Hand-over after Tuesday's visit to a garden brand that sells only online.

They want a robotic lawn mower for private gardens that needs no boundary wire: burying wire is their main cause of returns. They expect to sell 60,000 a year at about €1,200. Works cost without the dock should stay near €400.

**What it must do**
- Cut a 1,500 m² lawn once a day, running 45 minutes a charge at 32.4 V and 125 W, with the blades at 3,000 rpm.
- Cut at least 300 mm wide, and within 60 mm of the mower's edge on one side.
- Set the grass height from 35 to 80 mm by phone.
- Climb a 45 % slope and cross 25 mm steps.
- Go round toys and pets, and survive a tree at full speed.
- Withstand hosing down (IPX6).
- Meet EN 50636-2-107: a stop control on top, usable in gloves, and blades that stop when it is lifted.

**What it must fit**
- At most 750 × 510 × 350 mm and 17.5 kg; one person carries it.
- Their dock exists. It touches two strips at the nose, 116 to 151 mm either side of the middle and 241 mm above the ground, and charges at 37.8 V and 3 A.
- Their satellite reference station exists too, and sends corrections by 868 MHz radio.

**Shipping and returns**
- It travels by parcel. The battery must stay under 100 Wh, or the carrier wants dangerous-goods papers.
- The packed carton is dropped from 600 mm; scuffed white covers come straight back.
- Owners change blades, wheels and battery with hand tools.

**Our side**
We are an appliance maker with our own press shop, machining, plastics moulding, welding, painting and assembly lines. Regular suppliers cover castings, forgings, extrusions, powder metal, rubber, foam, springs, blow moulding, motors, batteries and electronics.

---

**What the garden does to it**

1. **Loads.** I budget 15.8 kg, or 155 N, with about two thirds on the driven axle (an estimate).
   - A 45 % slope is 24.2°, so the pull is 155 × 0.41 = 64 N.
   - A tree at 0.7 m/s means ½ × 15.8 × 0.7² = 3.9 J.
   - Snatched up by its handle, it sees twice its weight, 310 N.

**Cutting 330 mm close to a wall**

2. **Two small discs, not one large one.** At 3,000 rpm a single disc of the minimum 300 mm has a tip speed of 0.15 × 314 = 47 m/s. Two tip circles of 175 mm run at 27 m/s, so they throw stones less hard. They stand 155 mm apart across and 96 mm fore and aft. Their paths overlap by 20 mm, yet the circles clear each other by 7 mm. The pair sits 15 mm off centre, which brings one to within 50 mm of the body's edge.

3. **Direct drive.** Each disc needs about 0.16 N·m; a 55 W motor at 3,000 rpm gives 55 / 314 = 0.175 N·m. There is no belt to wear. Three blades a disc swing on shoulder screws and slide back when struck.

4. **One deck that lifts and floats.** Two 120 mm trailing links guide the deck with both motors.
   - The links lie level at a 70 mm cut. They swing 40 mm down and 40 mm up, so the deck shifts only 7 mm fore and aft.
   - A Tr8 × 2 screw lifts the deck. Its gearmotor gives 0.12 × 36/24 = 0.18 N·m, which at 35 % efficiency lifts about 200 N before other losses. I rate the lift at 80 N; the deck weighs about 20 N.
   - The screw's 5° lead angle is self-locking, so height holds without current.
   - A slotted link lets the deck ride up 20 mm over a hump.

5. **Guards that move with the deck.** A wall and a grid of rails reach 10 mm below the blades on each disc's outer side. The inner half stays open, so an owner turns the disc and reaches each blade screw with the guard in place.

**Pulling 16 kg over grass**

6. **Two driven rear wheels and two casters.** Four driven wheels would grip better, but two more motor-reducer units weigh 2.75 kg even without brakes. Less the casters' 0.55 kg or so, that gives 18 kg before housings and wheels, over the limit.

7. **Drives.** On the slope each 220 mm wheel needs 32 N × 0.11 m = 3.5 N·m. A 45 W motor at 3,400 rpm gives 0.126 N·m; through 55:1 that is 7.0 N·m before losses, and the unit is rated at 5. Two 6902 bearings carry the wheel, so the reducer sees only torque. The outer one takes about 110 N standing, against a static rating above 2 kN.
   - Without a holding brake, a stopped mower may creep on a steep bank. A spring-applied one behind each motor holds without current. The slope asks 3.5 / 55 = 0.064 N·m of it, and it holds 0.15.
   - At the wheel that is 0.15 × 55 = 8.3 N·m, under the unit's peak of 10. Each brake takes 6 W to free; half the voltage then keeps it free at 1.5 W.

8. **Caster arm.** A fork with separate stem and axle costs several pieces and joints. One bent 8 mm rod is stem, arm and axle, which serves the cost aim. An estimated 480 N kerb knock acts 70 mm below the lower bush: 33.6 N·m on a 7.9 mm stem is about 690 MPa. Soft 420 steel would bend, so the rod is hardened.

**Keeping a hose out**

9. **A sealed tub inside a loose skin.** Sealing the outer skin would mean sealing the hatch, stop key and wheel arches. Instead a tub and lid hold the main electronics, with a silicone ring squeezed from 4 to 3 mm under 16 screws. Deck motors, casters and battery sit in pockets open from below, outside that room.

10. **Magnets instead of holes.** Stop key, bumper and casters each move magnets past Hall sensors behind a plastic wall. Nothing that moves there needs a seal or a cable.

**Stopping, seeing and charging**

11. **Stop.** The key trips in the first quarter of its 4 mm travel, on two latching channels that work without the controller. When the nose is lifted, springs push the caster stems down 6 mm, and the controller stops the blades. A tilt sensor covers the tail, but it must let 24.2° pass, by when the drive wheels hang 410 × 0.41 = 168 mm up with the blades turning. The tail needs a lift sensor of its own, still to be worked out.

12. **Sight.** Satellite position already guides it, so it needs only to recognise obstacles. A camera with a time-of-flight sensor does that; a laser scanner would add cost and compete with the antenna for the top.

13. **Battery.** Nine 3.6 V, 3 Ah cells give 97.2 Wh; a tenth makes 108 Wh and breaks the parcel limit. Four runs and three recharges cover the lawn in a day, with room for overlap.

**Trees and parcel carriers**

14. **Bumper.** Springs alone act for 2 mm, where the knock is sensed. Two polyurethane buffers then stop the mower in 14 mm: ½ × 560 N × 0.014 m = 3.9 J.

15. **Dark PP takes the scuffs.** The bumper reaches 230 mm from the middle, the white shell about 220. At nose and flanks, carton and hedge meet dark parts first. At the tail the white shell is level with the handle and relies on the packing, still to be designed.

**How the pieces are made**

At 60,000 a year, moulds pay for almost everything.
- **PP-GF30, moulded:** tub, deck, motor cups, guards and battery hatch, for stiffness at low weight.
- **ASA, moulded:** lid, shell, roof, fascia and trims, which hold colour in sun. 
- **PP, moulded:** bumper, skirts and wheels; TPE tyres are moulded over the wheels.
- **PA6-GF30, moulded:** cutting discs, links, caster sockets, lift tower.
- **One mould for both sides:** skirts, trims, guards and wheels.
- **Metal:** die-cast drive housings with bores and spigot turned in one chucking; turned and ground shafts; sintered wheel hubs; stamped blades and contacts; an extruded heat spreader.
- **Bought:** motors, reducers, holding brakes, lead screw, bearings, O-rings and shaft seals, cells, camera, computing module, antennas, switch and standard fasteners.

**Cables**

Disc motor leads leave the cups upward, with a slack loop for lift and float, and enter the tub through split grommets. Nose leads run along one wall. Leads to the lid have loops, so it lifts while plugged in.

**Assembly and service**

1. Build drives, casters, deck, lift, battery and lid as units.
2. Fit rod seal, heat spreader, drives, casters, skirts and bumper to the tub.
3. Drop in lead screw and tower; hang the deck from below.
4. Fit sensor boards, main board and computer.
5. Lay the seal, screw down the lid, leak-test.
6. Fit shell, wheels, discs, guards and battery.

A wheel comes off with one bolt under its cap, the battery with four screws, and the roof with six while the lid stays shut.

**Check against the brief**

- Size: met, 680 × 460 × 310 mm.
- Mass: met on the budget, 15.8 kg, of which the drawn pieces with both brakes take about 14.3; one person lifts it by the tail handle.
- Cut width and edge: met, 330 mm and 50 mm.
- Grass height by phone: range met, 30 to 90 mm between hard stops; the app is still to be written.
- 1,500 m² a day: met by calculation; 0.33 × 0.7 × 2,700 s is 620 m² a charge, so four charges leave about 40 % for overlap and turns.
- 3,000 rpm and 32.4 V: voltage met, 9 × 3.6; speed to be tested, as 0.175 N·m is only 9 % above an estimate. If it sags, the motors must grow.
- 45 minutes at 125 W: to be tested. Both brakes together may draw 97.2 / 0.75 − 125 = 4.6 W, or even a new pack falls short; kept free, they draw 3 W. 97.2 / 128 gives 45.6 minutes with new cells, so a run falls short at little more than 1 % loss. Even without brakes it would at 4 %, and the parcel limit bars a tenth cell: may aged packs run shorter?
- 45 % slope: torque met; grip to be tested, as the driven wheels need a friction coefficient near 0.7, and more when they brake downhill and weight shifts to the nose. If they slip, they need deeper lugs or more weight.
- 25 mm step: to be tested. Both casters together need about 80 N; the drives give 91 N at rated torque, but the ground must offer a friction coefficient of 80 / 103 = 0.78. Otherwise the mower must take a run-up.
- Tree at full speed: to be tested square on, not met yet on a corner; the buffers are sized for a square hit, and a corner hit loads mainly one of them. Alone it takes only 2 of the 3.9 J, so each end of the bumper needs a further buffer, still to be sized. All four push back harder than 560 N in a square hit, and the tub behind them must be checked for that.
- Obstacles, IPX6 and carton drop: to be tested.
- EN 50636-2-107: not met yet, as the blades keep turning when the tail is lifted; to be tested once it has its sensor. On top, the 95 × 42 mm stop key has yet to be tried in gloves.
- Dock: contacts met; they span its strips, 116 to 151 mm. The fascia steps back behind them from 115.5 mm outward, as a plain slope would cover their inner 3 mm. Full charge not met yet: the diode in the line takes a few tenths of the 37.8 V that fill nine cells, so a transistor must replace it.
- Reference radio: band met, the antenna covers 868 MHz; the brand must still say whether its station sends LoRa, as our receiver expects.
- No boundary wire: satellite position replaces it; to be tested beside walls and trees.
- Battery: met, 97.2 Wh.
- Hand-tool service: met.
- Works cost: not costed; to be worked out against €400 before moulds are ordered. The one-rod casters, shared moulds and camera serve it.

Weak spots: at the lowest cut the guards ride only 20 mm above the ground, so a 25 mm step may catch them. The step test must cover this, or the lower stop must rise to 35 mm. Dust protection is not rated.

The model that follows has neither the tail's lift sensor nor the bumper's end buffers yet, and its charging line still has the diode. The sensor holds up its release; bumper and tub must be changed before their moulds are cut.

design.py (build123d, millimetres) builds the pieces and their assembly, and ends with product, the parts list, where each made piece names the folder of its shop programs. Its other words: bodies: what moves as one, the first standing still; joins: how the copies of a body hold; joints: a tree, each at 0 in the pose drawn; stops: copies that meet at the end of a range; loops: pins that close a linkage; couples: gears, screws, belts and cables; rolls: how it runs on the floor; springs: their two ends; cables: drawn only; order: each copy with the way it comes from, and how far; show: about six seconds of the product at work; along: threaded on before the wire is fixed; bends: pressed aside as the other moves; yearly: how many are made in a year; spec: the ratings, loads, sizes and flows of such a product; drives: what moves each axis. Part 1 of 4:

FILE: design.py
"""Wire-free twin-disc robotic lawn mower. The origin is on the lawn under the middle of the rear axle; the nose points to -y."""
import functools
import math

from build123d import *


WALL = 3
DRAFT = 1.0

# White shell. One row a station, from the nose round to the tail: height of the lower edge, then (x, y, z) of
# the top of the band, the middle of the flank, the crease and the edge at the groove.
SHELL_ROWS = [
    (148, (0, -523, 152), (0, -517, 166), (0, -507, 180), (0, -485, 196)),
    (148, (80, -521, 152), (76, -516, 166), (72, -506, 180), (68, -485, 196)),
    (147.8, (133, -515.5, 152), (127, -510.5, 166), (121, -502, 180), (112, -484.5, 196)),
    (147, (162, -508, 152.5), (153, -503, 167), (140, -496, 181), (127, -481.5, 197)),
    (144, (190, -490, 154), (176, -486, 173), (157, -479, 192), (143, -465, 205.5)),
    (140, (209, -457, 157), (193, -454, 184), (169, -450, 211), (157, -443, 216.5)),
    (138.5, (215, -426, 157), (197, -425, 191), (170, -424, 221), (158.5, -422, 223.5)),
    (138, (217, -385, 157), (197, -385, 197), (165, -385, 231), (153, -385, 235)),
    (138, (217, -300, 157), (193, -300, 209), (153, -300, 251), (141, -300, 255)),
    (138, (217.5, -205, 157), (189, -205, 219), (142, -205, 266), (129, -205, 270)),
    (138, (218.2, -150, 158), (187, -152, 223), (139, -152, 269), (125, -152, 274)),
    (138, (218.2, -116, 179), (186, -113, 227), (138, -110, 270), (124, -110, 274)),
    (138, (217.6, -80, 216), (183, -74, 238), (138, -70, 268), (124, -70, 272)),
    (138, (217.3, -40, 237), (180, -36, 246), (138, -35, 265), (124, -35, 269)),
    (138, (217.2, 0, 243), (180, 0, 248), (138, 0, 261), (124, 0, 265)),
    (138, (217.3, 45, 235), (180, 42, 241), (137, 36, 254), (123, 34, 258)),
    (138, (217.5, 85, 212), (178, 78, 224), (135, 66, 245), (121, 61, 252)),
    (138, (217.6, 111, 184), (174, 102, 205), (129, 90, 234), (116, 82, 246)),
    (138, (211, 127, 162), (162, 117, 195), (116, 104, 229), (104, 94, 243)),
    (138, (170, 129.3, 157), (130, 123, 194), (90, 110, 230), (80, 100, 246)),
    (138, (90, 129.5, 157), (68, 124, 195), (48, 112, 232), (42, 101, 249)),
    (138, (0, 129.5, 157), (0, 124, 195), (0, 112, 232), (0, 101, 249)),
]
SHELL_WALL, SHELL_TOP, SHELL_GATE = 3.5, 273.8, (122.7, -130)
AXLE_Z = 110
ARCH_R, CHEEK_X, TRIM_ARC = 120, 219.6, (30, 166)  # the trim's seat at the axle's height, and its ends in degrees from the tail

# White roof: flat across between two creases, on two arcs that meet at the crest
CREST_Y, CREST_Z, NOSE_R, TAIL_R = -120, 290, 1900, 750
# station y, half width between the creases, half width at the edge, how far the edge lies under the middle
ROOF_ROWS = [(-490, 101, 156, 18), (-425, 95, 148, 16.5), (-300, 85, 134, 15), (-200, 80, 124, 13), (-120, 78, 120, 12),
             (-40, 78, 120, 12), (34, 77, 119, 12), (105, 72, 115, 12)]
ROOF_FRONT, ROOF_BACK = -482, 95
ROOF_PLAN = [(112, ROOF_FRONT, 6), (152, -427, 0), (152, 30, 0), (106, 84, 25), (70, ROOF_BACK, 60)]

# Bumper: rings of (x, y, z) from the middle to the end, from the lower edge up
SILL_Z, NOTCH_Z, LEDGE_Z, LEDGE_TOP, BUMPER_END = 57, 73, 98, 113, -391
BUMPER_RINGS = [
    [(0, -547, SILL_Z), (149, -543, SILL_Z), (190, -537, SILL_Z), (228.8, -480, SILL_Z), (230, BUMPER_END, SILL_Z + 1)],
    [(0, -546, LEDGE_Z), (149, -542, LEDGE_Z), (190, -536, LEDGE_Z), (226.3, -479, LEDGE_Z), (227.5, BUMPER_END, LEDGE_Z)],
    [(0, -538, LEDGE_TOP), (149, -534, LEDGE_TOP), (187, -518, LEDGE_TOP), (218.8, -470, LEDGE_TOP), (220, BUMPER_END, LEDGE_TOP)],
    [(0, -518.5, 146), (149, -507, 145), (185, -487, 141), (206, -449, 135), (212, BUMPER_END, 133)],
    [(0, -518, 152), (148, -505, 151), (183, -485, 149), (203, -448, 146), (209.5, BUMPER_END, 144)],  # the lip under the shell
]
RIB_PITCH, RIB_WIDTH, RIB_HEIGHT, RIB_TOP, RIBS_A_SIDE, NOTCH_X = 6.1, (4.8, 1.8), 3, 111, 31, 96.4

# Skirts, with the bumper's section
SKIRT_Y, SKIRT_HALF, SKIRT_SCREW_X, SKIRT_SCREW_Y, SKIRT_TOWER_X, SKIRT_TOWER_Y, SKIRT_TOWER_Z = -249, 126, 172, 95, 193, 70, 176
SKIRT_CUT = [(100, 40), (208, 40), (201, 108), (185, 116), (179, 133), (164, 141), (164, 160), (100, 160)]  # room for the deck and the tub
# Bumper guides and magnets
GUIDE_X, GUIDE_Z, GUIDE_SEAT, GUIDE_FRONT, GUIDE_BACK, BUMP = 70, 139, -502, -468, -442, 16
FEELER_X, FEELER_Y, FEELER_Z, FEELER_END, FEELER_TROUGH = 22, -459, (139.5, 145), -453, -512.2
FIN_X, FIN_Z, FIN_END = 198, (122, 136), -366  # the bumper's ends ride on fins in the skirts
RAM_X, RAM_Z, RAM_END, SHELF_END = 42, 96, -507, -481
BUFFER_D, BUFFER_L, BUFFER_BASE, BUFFER_GAP = 20, 30, 4, 2  # the springs alone give the gap, in which the knock is sensed; the two buffers then take the 3.9 J of full speed in 14, at 560 N

# Tub and lid
TUB_WALL, TUB_DRAFT = 3.5, 1.5
TUB_PLAN = [(128, -478, 20), (161, -448, 20), (161, -385, 60), (150, -300, 60), (150, 100, 30)]
RIM_Z, LID_Z, FLANGE, FLOOR_Z, SUMP_Z, SUMP_Y = 172, 175, 15.5, 146, 62, -66
FLOOR_TOP, LID_FLANGE_TOP = FLOOR_Z + TUB_WALL, LID_Z + 3
LID_SCREWS = [(55, -489), (161.5, -462.5), (172, -395), (161, -280), (161, -195), (161, -95), (161, 55), (55, 111)]
SHELL_SCREWS = [(183, -425), (120, 111)]
WELL_PLAN = [(-104, -306, 20), (-16, -306, 8), (-16, -380, 10), (92, -380, 10), (92, -216, 8), (134, -216, 20), (134, -124, 20),
             (50, -124, 20), (50, -218, 8), (-104, -218, 20)]
WELL_Z = 222
WELL_GROMMETS = [(-25, -240), (70, -200)]
VENT = (-115, -110)
HANDLE_X, HANDLE_Y, HANDLE_Z = 66, (122, 130), (114, 136)  # at the tail, under the shell's edge
GUTTER = [(-490, 186), (-478, 189), (-448, 202), (-422, 213), (-385, 224), (-300, 241), (-205, 248), (-40, 248), (20, 241), (66, 228), (110, 204)]
CABIN_PLAN = [(76, -441, 8), (98, -420, 8), (146, -420, 5), (132, -300, 0), (121, -200, 0), (117, -100, 0), (116, 45, 40), (92, 89, 25)]
CABIN_DROP = 20
LID_GATE = (0, -128, 287)
ROOF_POSTS, TRAY_SCREWS, TAIL_SCREWS, ROOF_FOOT = [(84, -395), (84, -250), (84, -90)], [(38, -398), (38, -345)], [(60, 55)], 4.6  # the roof comes off with the lid shut
SWITCH_Y, SWITCH_Z, SWITCH_D, GLAND_DEPTH = -372, 256, 16, 1.15  # the main switch, under the hatch; the seat of a 1.5 O-ring
LID_GROMMET_X, LID_GROMMET_Y, LID_GROMMET_Z, LID_GROMMET_BORES = 56, -456, 207, 2.2
MOTOR_HOLE, SEAL_T = 20, 1  # a motor's plug passes the hole; sealing washers
MAGNET_SEAT = 8.15
PILOT, SMALL_PILOT, TINY_PILOT, CLEAR, SMALL_CLEAR, TINY_CLEAR = 3.3, 2.3, 1.7, 4.8, 3.4, 2.5  # holes for the 4.2, 2.9 and 2.2 thread-forming screws

# On the roof, from the front
HATCH_PLAN = [(59, -433, 6), (51, -333, 6)]
HATCH_PIN_Y, HATCH_PIN_D, HATCH_PIN_DROP, HATCH_OPEN = -419, 5, WALL + 2.9, 81
TRAY_FRONT, TRAY_DEPTH, TRAY_WALL, FINGER_ROOM = -408, 11, 2, 8  # the recess under and behind the hatch
KEY_Y, KEY_HALF_X, KEY_HALF_Y, KEY_FOOT, KEY_PROUD, KEY_TRAVEL, KEY_SPRING_X, KEY_MAGNET_X = -295, 47.5, 21, 269, 7, 4, 32, 12
KEY_SPRING_Z, KEY_MAGNET_Z, KEY_HALL_Z, KEY_TAB = (264, 282), 267.5, 256, 15
PANEL_Y, PANEL_HALF_X, PANEL_HALF_Y, PANEL_BOARD_Z, PANEL_HOLES, PANEL_KEYS, PANEL_KEY_Y = -234, 45, 33, 274, (34.5, 22), (-22, 0, 22), 16
DISPLAY_Y, DISPLAY_PINS = -11, [((k - 1.5) * 2.54, -21) for k in range(4)]
ELECTRODE_X, ELECTRODE_Y, ELECTRODE_Z, ELECTRODE = 7.5, -175, 283.5, (9, 9.8, 4.2, 12)  # the head's diameter, height and radius, and the M4 shank's length
ELECTRODE_AF, ELECTRODE_FLANGE = 10, 2  # a hexagon, which ribs of the lid hold while the nut is tightened
CAP_PLAN, CAP_TOP, CAP_FOOT = [(57, -155), (69, -143), (69, -7), (57, 5)], [(41, -132), (47, -126), (47, -32), (41, -26)], 273
CAP_Z, CAP_SCREWS, ANTENNA_Y, ANTENNA_SCREW_X = 310, [(50, -136), (50, -14)], -78, 20

# Fascia
FASCIA_Y, FASCIA_PLAN = -480, [(112, -480, 4), (148, -431, 4)]
FASCIA_EDGE = [(112, 191.5), (144.5, 213.6), (149, 214), (149, 244.7), (112, 248.3), (100, 251.7)]
FASCIA_EAR_X, FASCIA_EAR_Y, FASCIA_EAR_Z = 99, -446, 214
WINDOW_HALF, WINDOW_Z, LENS_Z = 44, (192, 251.6), 227
LENSES = {"Camera lens": (-16.5, 14), "ToF lens": (8, 8), "ToF emitter": (22.5, 4)}  # x, diameter
GRILLE_X, GRILLE_Z, GRILLE_PITCH, GRILLE_HOLES, GRILLE_HOLE = 71, 225, (2.6, 5.1), (12, 6), 1.5
CAMERA_SCREW_X, CAMERA_SEAT, FASCIA_STRUT = 50, -468, (45, -439.6, 238)
CONTACT_X, CONTACT_Y, CONTACT_Z, CONTACT_T, CONTACT_SCREW = (116, 151), (-476, -436), 241, 2, (123, 232)

# Drive wheels
WHEEL_X, WHEEL_R, WHEEL_W, TREAD_R, RIM_R, LUGS = 175.5, 110, 44, 101, 98.2, 20
LUG_ROWS, LUG_TURN = [(1.2, 8.3), (11, 20), (24.5, 33.5), (36, 43)], 90 / LUGS
WEB_Z, CROWN_Z, CROWN, COVER_SCREW_R, SPOKES = 27.5, 29, 0.4, 62, 5
DRIVE_X, DRIVE_SEAT, DRIVE_SPIGOT, DRIVE_SCREW_R, REDUCER_SCREW_R, REDUCER_L, DRIVE_RATIO = 146, 14, 62, 39, 22, 50, 55
DRIVE_BEARINGS, DRIVE_BEARING_W, HUB_Z, HUB_L, HUB_AF, SHAFT_D, SHAFT_AF = (2.2, 24), 7, 42, 18, 20, 12, 10
SEAT_D, COLLAR_D, REDUCER_FLAT, SHAFT_TAP = 15.01, 18, 1.5, (16, 19)  # the seats are ground to 15 k6; tapped and drilled depth
CORNERS = (45, 135, 225, 315)

# Casters
CASTER_X, CASTER_Y, CASTER_R, CASTER_W, TRAIL, ARM_D, ARM_X, ARM_Z, ARM_BEND = 127, -440, 55, 46, 30, 8, 35, 113, 10
STEM_BUSHES, STEM_TOP, CASTER_DROP, AXLE_BEARING, AXLE_END = (125, 157), 166, 6, 16, 20  # the outer faces of the two bushes
BUSH_BORE, BUSH_D, BUSH_L, BUSH_FLANGE = 8.06, 10, 10, (15, 1)  # ISO 3547 flanged bush
SOCKET_SEAT, SOCKET_FLANGE, SOCKET_SCREW_R, SOCKET_EARS, SOCKET_SLOT, DOME_Z = 141, 4, 22, (45, 135, 225), 315, 172
CLIP_T, CLIP_GROOVE, JOURNAL_D, AXLE_D = 0.9, 7, 7.9, 7.88  # the ground stem turns and slides in its bushes; the axle stands still in its bearings

# Cutting deck; its own z = 0 is the plane of the blades
CUT_HEIGHT, CUT_RANGE, FLOAT = 70, (30, 90), 20
DISCS = [(-62.5, -261), (92.5, -165)]
SHIELD_R, SHIELD_Z, DECK_TOP = 92.5, 20, 23
DISC_R, PIVOT_R, BLADE, BLADE_SLOT, HUB_SCREW_R, MOTOR_SCREW_R, CUP_SCREW_R, CUP_TOP = 76, 65.5, (35, 18, 0.6), 8, 12, 18, 42, 58
BLADE_SCREW_HEAD, BLADE_SHOULDER, BLADE_SCREW_L, DISC_HUB_AF = (10, 2.5, 2.5, 0.75), (6, 1), 7, 7.05  # the head's diameter and height, its socket and the socket's floor
BLADE_RELIEF, MOTOR_RING, SLEEVE_D, SLEEVE_FLANGE = (3.1, 1.1), (45, 1.5), 6, (9, 0.8)
RIM_EDGE, GUARD_R, GUARD_FLOOR, GUARD_FOOT = 4, (90, 93.2), -4.5, -10  # the guards carry the deck's rim on down past the blades
GUARD_RAILS, GUARD_TIES, GUARD_EARS, GUARD_SCREW_R = (14, 38, 50, 62, 74), (-30, 30), (-60, -25, 10), 99
THIRDS = (0, 120, 240)
CUP_EARS = (90, 210, 330)
LINK_X, LINK_Y, LINK_L, LINK_HALF, LINK_Z, EAR_T = 38, -365, 120, 32, (134, 170), 3.1
BRACKET_SCREWS = [(LINK_X + side * 44, LINK_Y + dy) for side in (-1, 1) for dy in (-6, 14)]
BRACKET_SEAT, BRACKET_PINS = 208, [(LINK_X + side * 18, LINK_Y + 12) for side in (-1, 1)]

# Lift
ROD = (-10, -155)
LEAD_SCREW, LIFT_MOTOR = (-10, -123), (-40, -123)
ROD_D, ROD_PIN_Z, HANGER_L, HANGER_T, HANGER_X, ROD_TAP = 10, 129, 30, 2, -17.2, (9, 12)
GUIDE_TOP, TOWER_Z, TOWER_TOP, CARRIAGE_Z = 171, 174, 252, 216.5
RETAINER_T, RETAINER_SCREW, RETAINER_HALF = 1, 11.5, (15, 10)
TOWER_SCREWS = [(15, -112), (15, -165), (-64, -112), (-40, -165)]
GEAR_TEETH, PINION_TEETH, GEAR_Z = 36, 24, 163

# Battery and boards
BAY_Y, BAY_HALF_X, BAY_HALF_Y, BAY_TOP = 60, 93.2, 19.1, 143
BAY_SCREWS = [(x, BAY_Y + dy) for x in (-60, 60) for dy in (-30, 30)]
CELL_PITCH, CELL_Y, PACK_HALF_X, PACK_HALF_Y, PACK_H = 19.5, -4, 90.6, 16.5, 72
HOLDER_H, HOLDER_D, HOLDER_BORE, HOLDER_LIP, PACK_VENT, END_TAB = 8, 20.9, 18.75, 1.1, (60, 9), 16
BOARD_Z, BOARD_T, BOARD_Y, BOARD_SIZE, BOARD_RESTS = 156, 1.6, -12, (220, 152), (-38, 44)
BOARD_HOLES = [*((x, -68) for x in (-102, 0, 102)), *((x, 68) for x in (-82, 0, 82))]
PACK_PLUG, PACK_PLUG_Z, PACK_PLUG_SCREW = (-60, 9.3), 153, 15  # in the pack's lid and the bay's top
BAY_GAP = 1.7  # the hatch's gasket is squeezed to this
PLUGS = {  # on the main board: x, y, height
    "battery": (14, 69, 10.7), "thermistor": (-30, 70, 6), "charger": (-46, 69, 10.9), "left drive": (101, 36, 9.9), "right drive": (-101, 36, 9.9), "front disc": (-101, -14, 9.9),
    "rear disc": (101, -14, 9.9), "computer": (-103, -50, 7), "main switch": (-82, -69, 6), "right caster": (-70, -69, 6), "left caster": (-59, -69, 6), "left bumper": (-48, -69, 6),
    "right bumper": (-37, -69, 6), "lift top": (22, -69, 6), "panel": (39, -69, 6), "stop B": (56, -69, 6), "stop A": (67, -69, 6), "lift": (84, -69, 6)}
HALL_PLUG, PANEL_PLUG, RAIN_PLUG = (16.5, 0), (20, 2), (-14, 2)
COMPUTER_Y, COMPUTER_HOLES = -420, [(x, y) for x in (-39, 39) for y in (-24, 24)]
SINK_Y, SINK_HALF, SINK_BASE, SINK_HOLE, SINK_RING = -408, (50, 26), 3.5, 34, (40, 2)  # the computer's heat sink hangs in the open air under the tub
SINK_SCREWS = [(x, y) for x in (-26, 26) for y in (-19, 19)]
RADIOS = {"radio": (0, -425, 80, 15), "wifi": (-100, -360, 40, 12)}  # antennas under the lid's top: x, y, length, width
HALL_SCREW, HALL_PEG, HALL_STAND, HALL_PILOT, HALL_SKIN = (7.5, 0), (0, 4.5), 4.5, 5.6, 1.5
HALL_PLACES = {  # each at its sensor, on the underside of the board
    "tub": [Pos(FEELER_X, FEELER_Y - 3, FLOOR_TOP + HALL_STAND), Pos(-FEELER_X, FEELER_Y - 3, FLOOR_TOP + HALL_STAND) * Rot(0, 0, 180),
            Pos(CASTER_X, CASTER_Y, DOME_Z + TUB_WALL + HALL_STAND) * Rot(0, 0, 90), Pos(-CASTER_X, CASTER_Y, DOME_Z + TUB_WALL + HALL_STAND) * Rot(0, 0, 90)],
    "tower": [Pos(ROD[0], -140, TOWER_TOP + WALL + HALL_STAND)],
    "lid": [Pos(side * KEY_MAGNET_X, KEY_Y, KEY_HALL_Z) * Rot(0, 180, 90 + side * 90) for side in (1, -1)],
}


# ---------------------------------------------------------------- features that many pieces use
def tan(degrees):
    return math.tan(math.radians(degrees))


def polar(radius, degrees):
    return radius * math.cos(math.radians(degrees)), radius * math.sin(math.radians(degrees))


def between(rows, at):
    """The value at a place, on straight lines through rows of (place, value)."""
    (a, p), (b, q) = next(((r, s) for r, s in zip(rows, rows[1:]) if at <= s[0]), rows[-2:])
    return p + (q - p) * (at - a) / (b - a)


def both_sides(half):
    """Places or corners on the +x side, and their mirror images."""
    return [*half, *((-p[0], *p[1:]) for p in reversed(half))]


def rectangle(x0, x1, y0, y1, r=0):
    return [(x0, y0, r), (x1, y0, r), (x1, y1, r), (x0, y1, r)]


def outline(corners, z=0, grow=0):
    """A closed wire through corners (x, y, radius), anticlockwise, grown outward by grow."""
    edges, turns = [], []
    for k, (x, y, *r) in enumerate(corners):
        here = Vector(x, y, z)
        before = (here - Vector(*corners[k - 1][:2], z)).normalized()
        after = (Vector(*corners[(k + 1) % len(corners)][:2], z) - here).normalized()
        out = Vector(before.Y + after.Y, -before.X - after.X) / (1 + before.dot(after))
        here += out * grow
        if r and r[0]:
            hand = math.copysign(1, before.cross(after).Z)
            radius, half = max(r[0] + hand * grow, 0.3), math.radians(before.get_angle(after)) / 2
            run = radius * math.tan(half)
            turns.append((here - before * run, here - out.normalized() * hand * radius * (1 / math.cos(half) - 1), here + after * run))
        else:
            turns.append((here,))
    for turn, following in zip(turns, turns[1:] + turns[:1]):
        if len(turn) == 3:
            edges.append(Edge.make_three_point_arc(*turn))
        edges.append(Edge.make_line(turn[-1], following[0]))
    return Wire(edges)


def prism(corners, z0, z1, grow=0, draft=DRAFT):
    """The outline at z0, drawn in by the draft toward z1."""
    if not draft:
        return Solid.extrude(Face(outline(corners, z0, grow)), (0, 0, z1 - z0))
    return Solid.make_loft([outline(corners, z0, grow), outline(corners, z1, grow - abs(z1 - z0) * tan(draft))], ruled=True)


def block(x0, x1, y0, y1, z0, z1, r=0, draft=0):
    return prism(rectangle(min(x0, x1), max(x0, x1), min(y0, y1), max(y0, y1), r), z0, z1, draft=draft)


def post(x, y, z0, z1, d, draft=DRAFT):
    """A boss or cored hole along z: d across at z0, narrower toward z1."""
    seat, height = Plane((x, y, z0), z_dir=(0, 0, z1 - z0)), abs(z1 - z0)
    return Solid.make_cone(d / 2, d / 2 - height * tan(draft), height, seat) if draft else Solid.make_cylinder(d / 2, height, seat)


def post_x(y, z, x0, x1, d, draft=DRAFT):
    return Plane.YZ * post(y, z, x0, x1, d, draft)


def post_y(x, z, y0, y1, d, draft=DRAFT):
    return Plane.XZ * post(x, z, -y0, -y1, d, draft)


def along_x(corners, x0, x1, draft=0):
    """An outline in (y, z), drawn from x0 to x1."""
    return Plane.YZ * prism(corners, x0, x1, draft=draft)


def along_y(corners, y0, y1, draft=0):
    """An outline in (x, z), drawn from y0 to y1."""
    return Plane.XZ * prism(corners, -y0, -y1, draft=draft)


def section(corners):
    """A half section in (radius, z), to revolve about z."""
    return Plane.XZ * Face(outline(corners))


def turned(corners):
    return Solid.revolve(section(corners), 360, Axis.Z)


def one(shape):
    """The largest solid that an operation left."""
    return max(shape.solids(), key=lambda s: s.volume)


def inward(rings, depth):
    """Rings of points, from the middle of the nose round the +x side, moved into the wall by depth."""
    grid, moved = [[Vector(p) for p in ring] for ring in rings], []
    for i, ring in enumerate(grid):
        moved.append([])
        for k, p in enumerate(ring):
            ways = [(b - a).normalized() for a, b in zip(ring[max(k - 1, 0):k + 1], ring[max(k, 1):k + 2])]
            run = Vector(math.copysign(1, ways[0].X), 0, 0) if p.X == 0 else (ways[0] + ways[-1]).normalized()
            rises = [b[k] - a[k] for a, b in zip(grid[max(i - 1, 0):i + 1], grid[max(i, 1):i + 2])]
            first, last = (run.cross(rise).normalized() for rise in (rises[0], rises[-1]))
            moved[-1].append(p - (first + last) * (depth / (1 + first.dot(last))))
    return moved


def sewn(faces):
    """The solid inside faces on the +x side and their mirror images."""
    solid = Solid(Shell([*faces, *(f.mirror(Plane.YZ) for f in faces)]))
    return solid if solid.volume > 0 else Solid(solid.wrapped.Complemented())


# ---------------------------------------------------------------- the skin
def shell_rings():
    """The shell's lower edge, band, flank, crease and upper edge."""
    band = [Vector(row[1]) for row in SHELL_ROWS]
    edge = []
    for k, (row, p) in enumerate(zip(SHELL_ROWS, band)):
        run = Vector(1 if k == 0 else -1, 0, 0) if p.X == 0 else band[k + 1] - band[k - 1]
        out = Vector(run.Y, -run.X, 0).normalized() * max((p.Z - row[0]) * tan(DRAFT), 0.4)
        edge.append(Vector(p.X, p.Y, row[0]) + out)
    return [edge, *([Vector(row[i]) for row in SHELL_ROWS] for i in range(1, 5))]


def shell_curve(points):
    spacing = [0]
    for a, b in zip(SHELL_ROWS, SHELL_ROWS[1:]):
        spacing.append(spacing[-1] + (Vector(b[2]) - Vector(a[2])).length)
    return Wire([Edge.make_spline(points, [Vector(1, 0, 0), Vector(-1, 0, 0)], parameters=spacing)])


def shell_faces(*bands):
    """One smooth face through the rings of each band."""
    return [f for rings in bands for f in Shell.make_loft([shell_curve(r) for r in rings], ruled=len(rings) == 2).faces()]


def shell_lining(depth):
    """The shell's rings at a depth in the wall. The lower rim stays level and the upper one square to the wall."""
    edge, band, flank, crease, top = shell_rings()
    _, band_in, flank_in, crease_in, top_in = inward([edge, band, flank, crease, top], depth)
    edge_in = [Vector(q.X + p.X - b.X, q.Y + p.Y - b.Y, p.Z) for p, b, q in zip(edge, band, band_in)]
    return [edge_in, band_in, flank_in, crease_in, top_in]


@functools.cache
def shell_wall():
    a, b, c, d, e = shell_rings()
    f, g, h, i, j = shell_lining(SHELL_WALL)
    return sewn(shell_faces((a, b), (b, c, d), (d, e), (e, j), (j, i), (i, h, g), (g, f), (f, a)))


def crest(y):
    """The height of the roof's middle."""
    radius = NOSE_R if y < CREST_Y else TAIL_R
    return CREST_Z - radius + math.sqrt(radius**2 - (y - CREST_Y) ** 2)


def under_crest(drop, floor=150):
    """All that lies deeper than drop under the roof's middle line."""
    front, back = ROOF_ROWS[0][0], ROOF_ROWS[-1][0]
    top = lambda y: (-170, y, crest(y) - drop)
    arcs = [Edge.make_three_point_arc(top(a), top((a + b) / 2), top(b)) for a, b in ((front, CREST_Y), (CREST_Y, back))]
    rest = Wire.make_polygon([top(back), (-170, back, floor), (-170, front, floor), top(front)], close=False)
    return Solid.extrude(Face(Wire([*arcs, *rest.edges()])), (340, 0, 0))


def roof_sections(top, bottom=None, wider=0):
    """Sections across the roof between two depths under its surface; with no bottom, all that lies below."""
    wires = []
    for k in range(15):
        y = ROOF_ROWS[0][0] + k * (ROOF_ROWS[-1][0] - ROOF_ROWS[0][0]) / 14
        flat, edge, fall = (sum(between([(r[0], r[i]) for r in ROOF_ROWS], y + dy) for dy in (-25, 0, 25)) / 3 for i in (1, 2, 3))
        line = lambda drop: both_sides([(edge, y, crest(y) - fall - drop), (flat, y, crest(y) - drop)])
        upper = line(top)
        if bottom is None:
            upper = both_sides([(edge + wider, y, 200), (edge + wider, y, upper[0][2]), *upper[:2]] if wider else [(edge, y, 200), *upper[:2]])
        wires.append(Wire.make_polygon(upper + ([] if bottom is None else line(bottom)[::-1])))
    return wires


@functools.cache
def under_roof(drop, wider=0):
    return Solid.make_loft(roof_sections(drop, wider=wider))


def faceted(rings):
    """Faces between neighbouring rings of points on the +x side."""
    lines = [Wire.make_polygon(ring, close=False) for ring in rings]
    return [f for a, b in zip(lines, lines[1:]) for f in Shell.make_loft([a, b], ruled=True).faces()]


def bumper_lining(depth):
    """The bumper's rings at a depth in the wall, with the rims kept level and the ends square."""
    rings = inward(BUMPER_RINGS, depth)
    for i, ring in enumerate(rings):
        ring[-1] = Vector(ring[-1].X, BUMPER_END, ring[-1].Z)
        if i in (0, len(rings) - 1):
            ring[:] = [Vector(p.X, p.Y, q[2]) for p, q in zip(ring, BUMPER_RINGS[i])]
    return rings


@functools.cache
def bumper_room():
    """All that lies behind the middle of the bumper's wall."""
    middle = bumper_lining(WALL / 2)
    rings = [[Vector(p.X, p.Y, 0) for p in middle[0]], *middle, [Vector(p.X, p.Y, 200) for p in middle[-1]]]
    rings = [[*ring, Vector(ring[-1].X, FIN_END + 1, ring[-1].Z)] for ring in rings]
    spine = [Vector(0, FIN_END + 1, z) for z in (0, 200)]
    ends = [[*rings[0], spine[0]], [*rings[-1], spine[1]], [spine[0], *(ring[-1] for ring in rings), spine[1]]]
    return sewn([*faceted(rings), *(Face(Wire.make_polygon(end)) for end in ends)])


def bumper_face(x, z):
    """y of the bumper's front."""
    return between([(between([(p[0], p[2]) for p in ring], abs(x)), between([p[:2] for p in ring], abs(x))) for ring in BUMPER_RINGS], z)


def under_gutter(drop):
    """All that lies deeper than drop under the lid's shoulder."""
    return along_x([(GUTTER[0][0], 150), (GUTTER[-1][0], 150), *((y, z - drop) for y, z in GUTTER[::-1])], -190, 190)


def hall_seat(place):
    """The boss and peg that carry a Hall board, and the pilot hole of its screw."""
    stands = [post(*HALL_SCREW, 0, -HALL_STAND - 2, 6, -DRAFT), post(*HALL_PEG, 0, -HALL_STAND - 2, 3.6, -DRAFT), post(*HALL_PEG, -1, 2.5, 2, 0)]
    return [place * s for s in stands], place * post(*HALL_SCREW, 0, -HALL_PILOT, TINY_PILOT, 0)


def shell_bosses():
    """x, y and the height of the foot of each boss in the shell."""
    towers = [(SKIRT_TOWER_X, SKIRT_Y + way * SKIRT_TOWER_Y, SKIRT_TOWER_Z) for way in (-1, 1)]
    return both_sides([*towers, *((x, y, LID_FLANGE_TOP) for x, y in SHELL_SCREWS)])


@functools.cache
def shell_room():
    """All that lies under the middle of the shell's wall."""
    edge, band, flank, crease, top = shell_lining(SHELL_WALL / 2)
    foot, crown = [Vector(p.X, p.Y, 120) for p in edge], [Vector(p.X / 2, p.Y / 2 - 100, 230) for p in top]
    ends = [Face(Wire([*shell_curve(r).edges(), Edge.make_line(r[-1], r[0])])) for r in (foot, crown)]
    return sewn([*shell_faces((foot, band), (band, flank, crease), (crease, top), (top, crown)), *ends])


def make_shell():
    room = shell_room()
    ceiling = lambda x, y: max(p.Z for p, _ in room.find_intersection_points(Axis((x, y, 0), (0, 0, 1))))
    with BuildPart() as part:
        add(shell_wall())
        gate_x, gate_y = SHELL_GATE
        add([block(side * gate_x, side * (gate_x + 3), gate_y - 7, gate_y + 7, SHELL_TOP - 3, SHELL_TOP + 1) for side in (1, -1)])  # a land for each gate
        add(block(-150, 150, -200, -60, SHELL_TOP, 280), mode=Mode.SUBTRACT)
        add([post_x(0, AXLE_Z, side * 200, side * 240, 2 * ARCH_R, 0) for side in (1, -1)], mode=Mode.SUBTRACT)
        add([one(post(x, y, z, 260, 7.6, -0.6) & room) for x, y, z in shell_bosses()])
        add([post(x, y, z, ceiling(x, y) - 3, PILOT + 0.2, 0.6) for x, y, z in shell_bosses()], mode=Mode.SUBTRACT)
    return part.part


def make_arch_trim():
    """About the axle, z outward from the shell's cheek; it leans with the cheek."""
    with BuildPart() as part:
        revolve(section([(117.5, -2), (119.6, -2), (119.6, 0), (121.6, 0), (121.8, 5), (130.8, 0.6), (131, 0), (133.5, 0), (133.5, 2.4, 1), (122, 8.4, 3), (118, 8.4, 1.5)]),
                Axis.Z, TRIM_ARC[1] - TRIM_ARC[0])
    return part.part


def roof_seat(y):
    """The height at which a post of the roof stands on the lid."""
    return round(crest(y) - CABIN_DROP + 1, 1)


def screw_seat(y):
    """The height of the face under the head of a roof screw."""
    return round(crest(y) - TRAY_DEPTH + 0.8, 1)


def hatch_opening(depth):
    """The roof's opening for the hatch, with room for a finger, down to the tray's floor; or all that lies within depth of it."""
    (front_x, front_y, r), (back_x, back_y, _) = HATCH_PLAN
    return one(prism(both_sides([(front_x, front_y, r), (back_x - 0.6, back_y + FINGER_ROOM, r)]), 290, 240, 1.2 + depth) - under_crest(TRAY_DEPTH + depth * WALL / TRAY_WALL))


def behind_tray_front():
    """The tray is open to the front, where the hatch swings down and the rain runs off."""
    return along_x([(TRAY_FRONT + 3, 240), (KEY_Y, 240), (KEY_Y, 295), (TRAY_FRONT - 3, 295)], -80, 80)


def make_roof():
    with BuildPart() as part:
        add(Solid.make_loft(roof_sections(0, WALL)))
        add(prism(both_sides(ROOF_PLAN), 200, 300, draft=0), mode=Mode.INTERSECT)
        posts = [post(x, y, roof_seat(y), 295, 7, -DRAFT) for x, y in both_sides(ROOF_POSTS)]
        posts += [post(x, y, screw_seat(y) - ROOF_FOOT, 295, 13.6, -DRAFT) for x, y in both_sides(TAIL_SCREWS)]
        posts += [block(side * (KEY_HALF_X + 1.5), side * (KEY_HALF_X + 3), KEY_Y - KEY_TAB + 0.5, KEY_Y + KEY_TAB - 0.5, KEY_FOOT + WALL, 295, draft=-DRAFT) for side in (1, -1)]  # the key's upper stops
        add([one(p & under_roof(WALL / 2)) for p in posts])
        add(one(hatch_opening(TRAY_WALL) & behind_tray_front()) & under_crest(WALL / 2))
        openings = [hatch_opening(0), prism(key_plan(), 240, 300, 0.8, 0), prism(panel_plan(), 240, 300, 0.8, 0), prism(both_sides(CAP_PLAN), 240, 300, 0.7, 0)]
        add([*openings, *(post(side * ELECTRODE_X, ELECTRODE_Y, 240, 300, 9.8, 0) for side in (1, -1))], mode=Mode.SUBTRACT)
        dish = rectangle(-PANEL_HALF_X, PANEL_HALF_X, -PANEL_HALF_Y, PANEL_HALF_Y, 6)  # shallow blends round the display and the electrodes
        add([roof_plane(PANEL_Y) * prism(dish, 0.2, -1.5, 7, 76), *(roof_plane(ELECTRODE_Y) * post(side * ELECTRODE_X, 0, 0.2, -1.2, 14, 60) for side in (1, -1))], mode=Mode.SUBTRACT)
        add([post(x, y, screw_seat(y) - 2, z, 11) for x, y in both_sides(TRAY_SCREWS) for z in (screw_seat(y), screw_seat(y) - ROOF_FOOT)])
        add([one(post(side * 24, HATCH_PLAN[1][1] - 4, crest(HATCH_PLAN[1][1] - 4) - TRAY_DEPTH - 1, 290, 3.4) & under_crest(WALL)) for side in (1, -1)])  # the hatch rests here
        add([*(post(x, y, roof_seat(y), roof_seat(y) + 13, PILOT, 0.5) for x, y in both_sides(ROOF_POSTS)), post(0, SWITCH_Y, 250, 270, 25, 0),
             *(post(x, y, screw_seat(y), 295, 9.6, -0.6) for x, y in both_sides(TAIL_SCREWS)),
             *(post(x, y, screw_seat(y) + 1, 240, CLEAR, 0) for x, y in both_sides(TRAY_SCREWS + TAIL_SCREWS))], mode=Mode.SUBTRACT)
    return part.part


def key_plan():
    return rectangle(-KEY_HALF_X, KEY_HALF_X, KEY_Y - KEY_HALF_Y, KEY_Y + KEY_HALF_Y, 6)


def panel_plan():
    return rectangle(-PANEL_HALF_X, PANEL_HALF_X, PANEL_Y - PANEL_HALF_Y, PANEL_Y + PANEL_HALF_Y, 6)


def roof_plane(y, up=0):
    """The plane that touches the roof's middle line at y, raised by up."""
    return Plane((0, y, crest(y) + up), x_dir=(1, 0, 0), z_dir=(0, crest(y - 0.5) - crest(y + 0.5), 1))


def under_plane(solid, plane):
    return one(solid.split(plane, Keep.BOTTOM))


HATCH_PIN_Z = round(crest(HATCH_PIN_Y) - HATCH_PIN_DROP, 1)


def make_hatch():
    plate = prism(both_sides(HATCH_PLAN), 240, 300, draft=0)
    with BuildPart() as part:
        add(plate & under_crest(0))
        add(under_crest(WALL), mode=Mode.SUBTRACT)
        lug = [(HATCH_PIN_Y - 3.7, HATCH_PIN_Z - 3.5, 3), (HATCH_PIN_Y + 3.7, HATCH_PIN_Z - 3.5, 3), (HATCH_PIN_Y + 5.5, HATCH_PIN_Z + 4.5), (HATCH_PIN_Y - 4.5, HATCH_PIN_Z + 3.5)]
        for side in (1, -1):
            add(along_x(lug, side * 55.4, side * 60) & plate)
            add(post_x(HATCH_PIN_Y, HATCH_PIN_Z, side * 56.5, side * 65, HATCH_PIN_D, 0))
    return part.part


def make_stop_key():
    with BuildPart() as part:
        add(under_plane(prism(key_plan(), KEY_FOOT, 300, draft=1.5), roof_plane(KEY_Y, KEY_PROUD)))
        fillet(part.faces().sort_by(Axis.Z)[-1].edges(), 1.5)
        add(under_plane(prism(key_plan(), KEY_FOOT, 300, -2, 1.5), roof_plane(KEY_Y, KEY_PROUD - 2)), mode=Mode.SUBTRACT)
        ceiling = roof_plane(KEY_Y, KEY_PROUD - 1)
        for side in (1, -1):  # stop tabs, spring seats and magnet posts
            add(block(side * (KEY_HALF_X - 1), side * (KEY_HALF_X + 4), KEY_Y - KEY_TAB, KEY_Y + KEY_TAB, KEY_FOOT, KEY_FOOT + WALL))
            add(under_plane(post(side * KEY_SPRING_X, KEY_Y, KEY_SPRING_Z[1], 300, 8.6, -DRAFT), ceiling))
            add(post(side * KEY_SPRING_X, KEY_Y, KEY_SPRING_Z[1], KEY_SPRING_Z[1] - 4, 6.2))
            add(post(side * KEY_SPRING_X, KEY_Y, KEY_SPRING_Z[1] - 4, KEY_SPRING_Z[1] + 4.5, 4, 0.5), mode=Mode.SUBTRACT)
            add(under_plane(post(side * KEY_MAGNET_X, KEY_Y, KEY_MAGNET_Z, 300, 10.8, -0.7), ceiling))
            add([post(side * KEY_MAGNET_X, KEY_Y, KEY_MAGNET_Z, KEY_MAGNET_Z + 4, MAGNET_SEAT, 0.6), post(side * KEY_MAGNET_X, KEY_Y, KEY_MAGNET_Z, KEY_SPRING_Z[1] + 4.5, 7.2, 0.7)], mode=Mode.SUBTRACT)
    return part.part


def make_display_lens():
    """It lies flush in the roof, with a dimple at each of the three touch keys."""
    with BuildPart() as part:
        with BuildSketch():
            RectangleRounded(2 * PANEL_HALF_X, 2 * PANEL_HALF_Y, 6)
        extrude(amount=-2)
        with BuildSketch(), Locations(*((x, PANEL_KEY_Y) for x in PANEL_KEYS)):
            Circle(6.5)
        extrude(amount=-0.4, taper=45, mode=Mode.SUBTRACT)
    return part.part


def cap_body(depth):
    """The antenna cap's outside, or what lies depth inside it."""
    rings = [[(x, y, CAP_FOOT + 1) for x, y in CAP_PLAN], [(x - 0.3, y - math.copysign(0.3, y - ANTENNA_Y), crest(y) + 1) for x, y in CAP_PLAN],
             [(x, y, CAP_Z - (y - CAP_TOP[0][1]) * tan(3)) for x, y in CAP_TOP]]
    rings = inward([[(0, *r[0][1:]), *r, (0, *r[-1][1:])] for r in rings], depth)
    rings[0] = [Vector(p.X, p.Y, CAP_FOOT + 1 - depth) for p in rings[0]]
    rings[-1] = [Vector(p.X, p.Y, CAP_Z - depth - (p.Y - CAP_TOP[0][1]) * tan(3)) for p in rings[-1]]
    return Solid.make_loft([Wire.make_polygon(both_sides([tuple(p) for p in r[1:-1]])) for r in rings], ruled=True)


def make_antenna_cap():
    with BuildPart() as part:
        add(cap_body(0))
        add(cap_body(WALL), mode=Mode.SUBTRACT)
        add([one(post(x, y, CAP_FOOT, 310, 6, -DRAFT) & cap_body(WALL / 2)) for x, y in both_sides(CAP_SCREWS)])
        add([post(x, y, CAP_FOOT, CAP_FOOT + 15, SMALL_PILOT, 0) for x, y in both_sides(CAP_SCREWS)], mode=Mode.SUBTRACT)
    return part.part


def make_cap_gasket():
    with BuildPart() as part:
        add(prism(both_sides(CAP_PLAN), 0, 1.5, draft=0))
        add(prism(both_sides(CAP_PLAN), 0, 1.5, -5, 0), mode=Mode.SUBTRACT)
    return part.part


def rolled_m4(length, shoulder):
    """The half section of a shank with a rolled M4 thread, from its tip to a shoulder."""
    return [(0, -length), (1.6, -length), (2, 0.4 - length), (2, shoulder - 0.9), (1.78, shoulder - 0.75), (1.78, shoulder)]


def make_rain_electrode():
    d, height, dome, length = ELECTRODE
    with BuildPart() as part:
        revolve(section([*rolled_m4(length, 0), (d / 2, 0), (d / 2, height, dome), (0, height)]), Axis.Z)
        add(prism(hexagon(ELECTRODE_AF), 0, ELECTRODE_FLANGE, draft=0))
    return part.part


def fascia_body(depth, z0=180, z1=260):
    """All behind the fascia's face, or behind a depth in it."""
    return prism(both_sides([*FASCIA_PLAN, (148.3, -400)]), z0, z1, -depth, 0)


def contact_slot(side):
    return along_x(rectangle(CONTACT_Y[0] - 0.6, CONTACT_Y[1] + 0.7, CONTACT_Z - 1.55, CONTACT_Z + 1.55), side * 156, side * 114, 0.6)


def make_fascia():
    with BuildPart() as part:
        add(fascia_body(0))
        wings = prism(both_sides([(97, FASCIA_Y + 1), (99, FASCIA_Y - 3), (114, FASCIA_Y - 3, 3), (146, -439), (146, -430)]), 230, 250, draft=0) - block(-96, 96, -500, -400, 230, 250)
        add(wings & along_y(rectangle(-160, 160, CONTACT_Z - 3.2, CONTACT_Z + 3.2), -428, -485, 0.6))  # they hold the contacts
        add([fascia_body(WALL), block(-160, 160, -422, -390, 170, 270)], mode=Mode.SUBTRACT)
        add(block(-WINDOW_HALF - WALL, WINDOW_HALF + WALL, FASCIA_Y + 2, FASCIA_Y + 2 + WALL, 180, 260))
        add(along_y(both_sides(FASCIA_EDGE), FASCIA_Y - 4, -415, 0.6), mode=Mode.INTERSECT)
        add([block(-WINDOW_HALF - 0.2, WINDOW_HALF + 0.2, FASCIA_Y - 1, FASCIA_Y + 2, 180, 260),
             along_y(rectangle(-30, 30, LENS_Z - 11, LENS_Z + 11, 4), FASCIA_Y, FASCIA_Y + 6)], mode=Mode.SUBTRACT)
        for side in (1, -1):  # ears, struts and bosses behind it
            x, (screw_x, screw_z), (strut_x, strut_y, strut_z) = side * FASCIA_EAR_X, CONTACT_SCREW, FASCIA_STRUT
            add(post_y(side * strut_x, strut_z, strut_y, FASCIA_Y + WALL + 1, 4.6, -0.6))  # it takes the dock's push to the lid
            add(along_y(rectangle(x - 6.5, x + 6.5, FASCIA_EAR_Z, FASCIA_EAR_Z + 3), FASCIA_Y + 1, FASCIA_EAR_Y + 5, 0.5))
            add(post(x, FASCIA_EAR_Y, 210, 220, SMALL_CLEAR, 0), mode=Mode.SUBTRACT)
            add([post_y(side * CAMERA_SCREW_X, LENS_Z, CAMERA_SEAT, FASCIA_Y + 1, 6, -DRAFT),
                 one(post_y(side * screw_x, screw_z, CONTACT_Y[1] - CONTACT_T, FASCIA_Y, 5.8, -0.6) & fascia_body(WALL / 2))])
            add([post_y(side * CAMERA_SCREW_X, LENS_Z, CAMERA_SEAT, FASCIA_Y + WALL, SMALL_PILOT, 0),
                 post_y(side * screw_x, screw_z, CONTACT_Y[1], CONTACT_Y[1] - 21, SMALL_PILOT + 0.2, 0.6), contact_slot(side),
                 along_y(rectangle(side * 107.5 - 7, side * 107.5 + 7, CONTACT_Z - 1.4, CONTACT_Z + 1.4), FASCIA_Y + 12, FASCIA_Y - 1, 1),
                 along_y(rectangle(side * 119 - 3.5, side * 119 + 3.5, 230, 250), FASCIA_Y - 10, CONTACT_Y[0] + 0.7, 1)], mode=Mode.SUBTRACT)  # the step bares the contact's inner end
        with BuildSketch(Plane.XZ.offset(-FASCIA_Y)), Locations((GRILLE_X, GRILLE_Z), (-GRILLE_X, GRILLE_Z)), GridLocations(*GRILLE_PITCH, *GRILLE_HOLES):
            Circle(GRILLE_HOLE / 2)
        extrude(amount=-WALL, mode=Mode.SUBTRACT)
    return part.part


def make_sensor_window():
    """z points to the front."""
    with BuildPart() as part:
        with BuildSketch(), Locations((0, sum(WINDOW_Z) / 2)):
            Rectangle(2 * WINDOW_HALF, WINDOW_Z[1] - WINDOW_Z[0])
        extrude(amount=2)
        with BuildSketch(Plane.XY.offset(2)), Locations((LENSES["Camera lens"][0], LENS_Z)):
            RectangleRounded(27, 16, 7)
        extrude(amount=-0.8, taper=45, mode=Mode.SUBTRACT)
        add([post(x, LENS_Z, 0, 2, d + 0.3, 0) for x, d in LENSES.values()], mode=Mode.SUBTRACT)
    return part.part


def charging_contact(side):
    """A flat blade with a tab folded down for its screw and lead."""
    (x0, x1), (y0, y1), (screw_x, screw_z), t = CONTACT_X, CONTACT_Y, CONTACT_SCREW, CONTACT_T
    top = CONTACT_Z + t / 2
    with BuildPart() as part:
        add(prism([(x0, y0, 1), (x1, y0, 4), (x1, y1 - 7, 2), (x0, y1 - 7)], top - t, top, draft=0))
        add(along_x([(y1 - 7, top - t), (y1 - t, top - t, t), (y1 - t, screw_z - 6), (y1, screw_z - 6), (y1, top, 2 * t), (y1 - 7, top)], x0, 2 * screw_x - x0))
        add(post_y(screw_x, screw_z, y1 + 1, y1 - 2, SMALL_CLEAR, 0), mode=Mode.SUBTRACT)
    return part.part if side > 0 else mirror(part.part, Plane.YZ)


def make_left_contact():
    return charging_contact(1)


def make_right_contact():
    return charging_contact(-1)


def bumper_rib(k):
    """Every fourth rib runs down to the sill; in the notch, as a tooth of the guard comb."""
    x = k * RIB_PITCH
    top, tooth = between([(0, RIB_TOP), (150, RIB_TOP), (190, LEDGE_Z + 2)], abs(x)), k % 4 == 0 and abs(x) < NOTCH_X
    low = (SILL_Z if (k % 4 == 0 or abs(k) > 28) and not tooth else NOTCH_Z) + 0.2
    face, (root, tip) = lambda z: bumper_face(x, z), RIB_WIDTH
    across = lambda z, height: outline([(x - tip / 2, face(z) - height), (x + tip / 2, face(z) - height), *((side, bumper_face(side, z) + 1) for side in (x + root / 2, x - root / 2))], z)
    rib = Solid.make_loft([across(low, RIB_HEIGHT), across(LEDGE_Z, RIB_HEIGHT), across(top, RIB_HEIGHT / 2)], ruled=True)
    blade = [(face(SILL_Z) - RIB_HEIGHT, SILL_Z), (face(SILL_Z) + 2.2, SILL_Z), (face(low) + 2.2, low + 2), (face(low) - RIB_HEIGHT + 0.3, low + 2)]
    return [rib, along_x(blade, x - 0.75, x + 0.75)] if tooth else [rib]


def feeler_pockets(side):
    """The seat of a bumper magnet, which the tub's floor shuts, and the trough before it."""
    x, top = side * FEELER_X, FEELER_Z[1]
    return [post(x, FEELER_Y, top + 2, top - 4, 7.9, 0), block(x - 3.9, x + 3.9, FEELER_TROUGH, FEELER_Y - 6, top + 2, top - 3.6, 0.6, DRAFT)]


def gusset(x, end):
    """It carries a knock on the sill up to a boss or feeler."""
    return along_y(rectangle(x - 1.2, x + 1.2, 70, 141), -546, end, 0.5) & along_x([(-550, 80), (-541, 80), (end - 1, 134), (end - 1, 140), (-550, 140)], x - 3, x + 3)


def bumper_shelf(z, edge):
    """A level rib behind the bumper's face; edge: its rear edge on the +x side."""
    return along_x([(-550, z - 1.4), (SHELF_END, z - 0.8), (SHELF_END, z + 0.8), (-550, z + 1.4)], -240, 240) & prism(both_sides([(edge[0][0], -550), *edge]), z - 2, z + 2, draft=0)

def make_bumper():
    rings = [*BUMPER_RINGS, *bumper_lining(WALL)[::-1]]
    with BuildPart() as part:
        add(sewn([*faceted([*rings, rings[0]]), Face(Wire.make_polygon([r[-1] for r in rings]))]))
        add(block(-NOTCH_X - 0.5, NOTCH_X + 0.5, -560, -520, 40, NOTCH_Z), mode=Mode.SUBTRACT)
        add([solid for k in range(-RIBS_A_SIDE, RIBS_A_SIDE + 1) for solid in bumper_rib(k)])
        shelves = [bumper_shelf(NOTCH_Z + 3, [(235, SHELF_END - 1), (217, SHELF_END - 1), (183, -526), (147, -537), (107, -537), (90, -533), (40, -526)]),
                   bumper_shelf(RAM_Z, [(235, SHELF_END - 1), (208, SHELF_END - 1), (178, -518), (150, -526), (95, -524), (RAM_X + BUFFER_D / 2, RAM_END), (RAM_X - BUFFER_D / 2, RAM_END), (15, -518)])]
        add([one(shelf & bumper_room()) for shelf in shelves])
        for side in (1, -1):  # guide bosses, rams, feelers and fins
            x, feeler, fin = side * GUIDE_X, side * FEELER_X, side * FIN_X
            inside = [post_y(x, GUIDE_Z, GUIDE_SEAT, -530, 13, -0.5), gusset(x - 4.8, GUIDE_SEAT), gusset(x + 4.8, GUIDE_SEAT),
                      along_y(rectangle(side * RAM_X - 1.4, side * RAM_X + 1.4, NOTCH_Z + 3.5, RAM_Z + 15), -546, RAM_END, 0.5), post_y(side * RAM_X, RAM_Z, RAM_END, -546, 8.4, -0.5),
                      along_y(rectangle(feeler - 6, feeler + 6, *FEELER_Z), FEELER_END, -530, -0.5), gusset(feeler, -490),
                      along_y(rectangle(fin - 1, fin + 1, *FIN_Z), FIN_END, -505, -0.5), along_y(rectangle(fin + side * 12 - 12, fin + side * 12 + 12, 128, 130), BUMPER_END - 1, -505, -0.5)]
            add([one(solid & bumper_room()) for solid in inside])
            add([post_y(x, GUIDE_Z, GUIDE_SEAT, GUIDE_SEAT - 12, 7, 0), post_y(side * RAM_X, RAM_Z, RAM_END, RAM_END - 35, PILOT + 0.3, 0.5), *feeler_pockets(side)], mode=Mode.SUBTRACT)
    return part.part


def skirt_body(depth):
    """The skirt as a block, about the middle of its length, or what lies depth inside it."""
    side = [(ring[-1][0], ring[-1][2]) for ring in BUMPER_RINGS[:-1]]
    across = prism([(120, 20), (side[0][0] + 2.3, 20), *side[1:], (211.3, FLOOR_Z), (120, FLOOR_Z)], -200, 200, -depth, 0)
    return one((Plane.XZ * across) & block(100, 260, -SKIRT_HALF + depth, SKIRT_HALF - depth, SILL_Z - depth, 150, draft=DRAFT))


def fin_window(way):
    """The bumper's fin has little play in height, and room to swing sideways."""
    return along_y(rectangle(FIN_X - 4, FIN_X + 4, FIN_Z[0] - 0.7, FIN_Z[1] + 0.7, 1), way * (SKIRT_HALF + 1), way * (SKIRT_HALF - 6), 2)


def make_skirt():
    with BuildPart() as part:
        add(skirt_body(0))
        add([post(SKIRT_TOWER_X, way * SKIRT_TOWER_Y, FLOOR_Z - 1, SKIRT_TOWER_Z, 19, 3) for way in (-1, 1)])
        add([skirt_body(WALL), along_y(SKIRT_CUT, -200, 200)], mode=Mode.SUBTRACT)
        for way in (-1, 1):
            add([post(SKIRT_TOWER_X, way * SKIRT_TOWER_Y, FLOOR_Z - 3, SKIRT_TOWER_Z - 3, 14.2, 3), post(SKIRT_TOWER_X, way * SKIRT_TOWER_Y, 150, 190, CLEAR, 0),
                 post(SKIRT_SCREW_X, way * SKIRT_SCREW_Y, 140, 150, CLEAR, 0), fin_window(way)], mode=Mode.SUBTRACT)
    return part.part


# ---------------------------------------------------------------- the chassis
def flange(z0, z1):
    """The rim that tub and lid share, with its ears for the shell's screws."""
    return [prism(both_sides(TUB_PLAN), z0, z1, FLANGE, 0), *(block(side * 170, side * (SHELL_SCREWS[0][0] + 6), SHELL_SCREWS[0][1] - 7, SHELL_SCREWS[0][1] + 7, z0, z1, 4) for side in (1, -1))]


@functools.cache
def tub_body(depth):
    """The tub as a block up to its rim, or what lies depth inside it."""
    with BuildPart() as part:
        add(prism(both_sides(TUB_PLAN), LID_Z, SUMP_Z + depth, -depth, TUB_DRAFT))
        add(along_x([(-600, 0), (SUMP_Y + 7 + depth, 0), (SUMP_Y + depth, FLOOR_Z + depth, 6 + depth), (-600, FLOOR_Z + depth)], -200, 200), mode=Mode.SUBTRACT)
        add(tub_hollows(depth), mode=Mode.SUBTRACT)
    return part.part


def tub_hollows(depth):
    """Open from below: the well for the deck's motors and links, the battery bay, the casters' domes and the room over the slotted link."""
    return [prism(WELL_PLAN, FLOOR_Z - 1, WELL_Z + depth, depth, TUB_DRAFT),
            prism(rectangle(-BAY_HALF_X, BAY_HALF_X, BAY_Y - BAY_HALF_Y, BAY_Y + BAY_HALF_Y, 4), SUMP_Z - 1, BAY_TOP + depth, depth),
            prism(rectangle(ROD[0] - 16, ROD[0] + 12, ROD[1] - 12, ROD[1] + 12, 4), FLOOR_Z - 1, 157 + depth, depth),
            *(post(side * CASTER_X, CASTER_Y, FLOOR_Z - 1, DOME_Z + depth, 27.6 + 2 * depth, 0.5) for side in (1, -1))]


def socket_screws():
    return [(side * (CASTER_X + dx), CASTER_Y + dy) for side in (1, -1) for dx, dy in (polar(SOCKET_SCREW_R, a) for a in SOCKET_EARS)]


def skirt_screws():
    return both_sides([(SKIRT_SCREW_X, SKIRT_Y + way * SKIRT_SCREW_Y) for way in (-1, 1)])


def handle_slot():
    return block(3 - HANDLE_X, HANDLE_X - 3, HANDLE_Y[0] + 2.4, HANDLE_Y[1] - 2.4, HANDLE_Z[1] + 1, HANDLE_Z[0] + 3, draft=0.7)


def handle_edge():
    """In (y, z): the rear edge of the handle's cheeks, from the tub's rim down to the bar."""
    return [(TUB_PLAN[-1][1] + FLANGE, RIM_Z - 3), (HANDLE_Y[0], HANDLE_Z[1])]


def handle():
    """A bar with a round underside, and the two cheeks that hang it on the tub's tail."""
    (y0, y1), (z0, z1), wall, (top, low) = HANDLE_Y, HANDLE_Z, TUB_PLAN[-1][1] - 3, handle_edge()
    bar = along_x([(y0 + 0.3, z0, 3.6), (y1 - 0.3, z0, 3.6), (y1, z1), (y0, z1)], -90, 90) & block(-HANDLE_X - 1.5, HANDLE_X + 1.5, y0 - 5, y1 + 5, z1, z0, draft=0.5)
    cheek = along_x([(wall, z0 - 4), (y0 + 2, z0 + 3), (y0 + 2, z1), low, top, (top[0], RIM_Z - 2), (wall, RIM_Z - 2)], -90, 90)
    return [bar, *(cheek & block(side * HANDLE_X - 1.7, side * HANDLE_X + 1.7, wall - 5, y1, RIM_Z - 2, z0 - 4, draft=0.5) for side in (1, -1))]
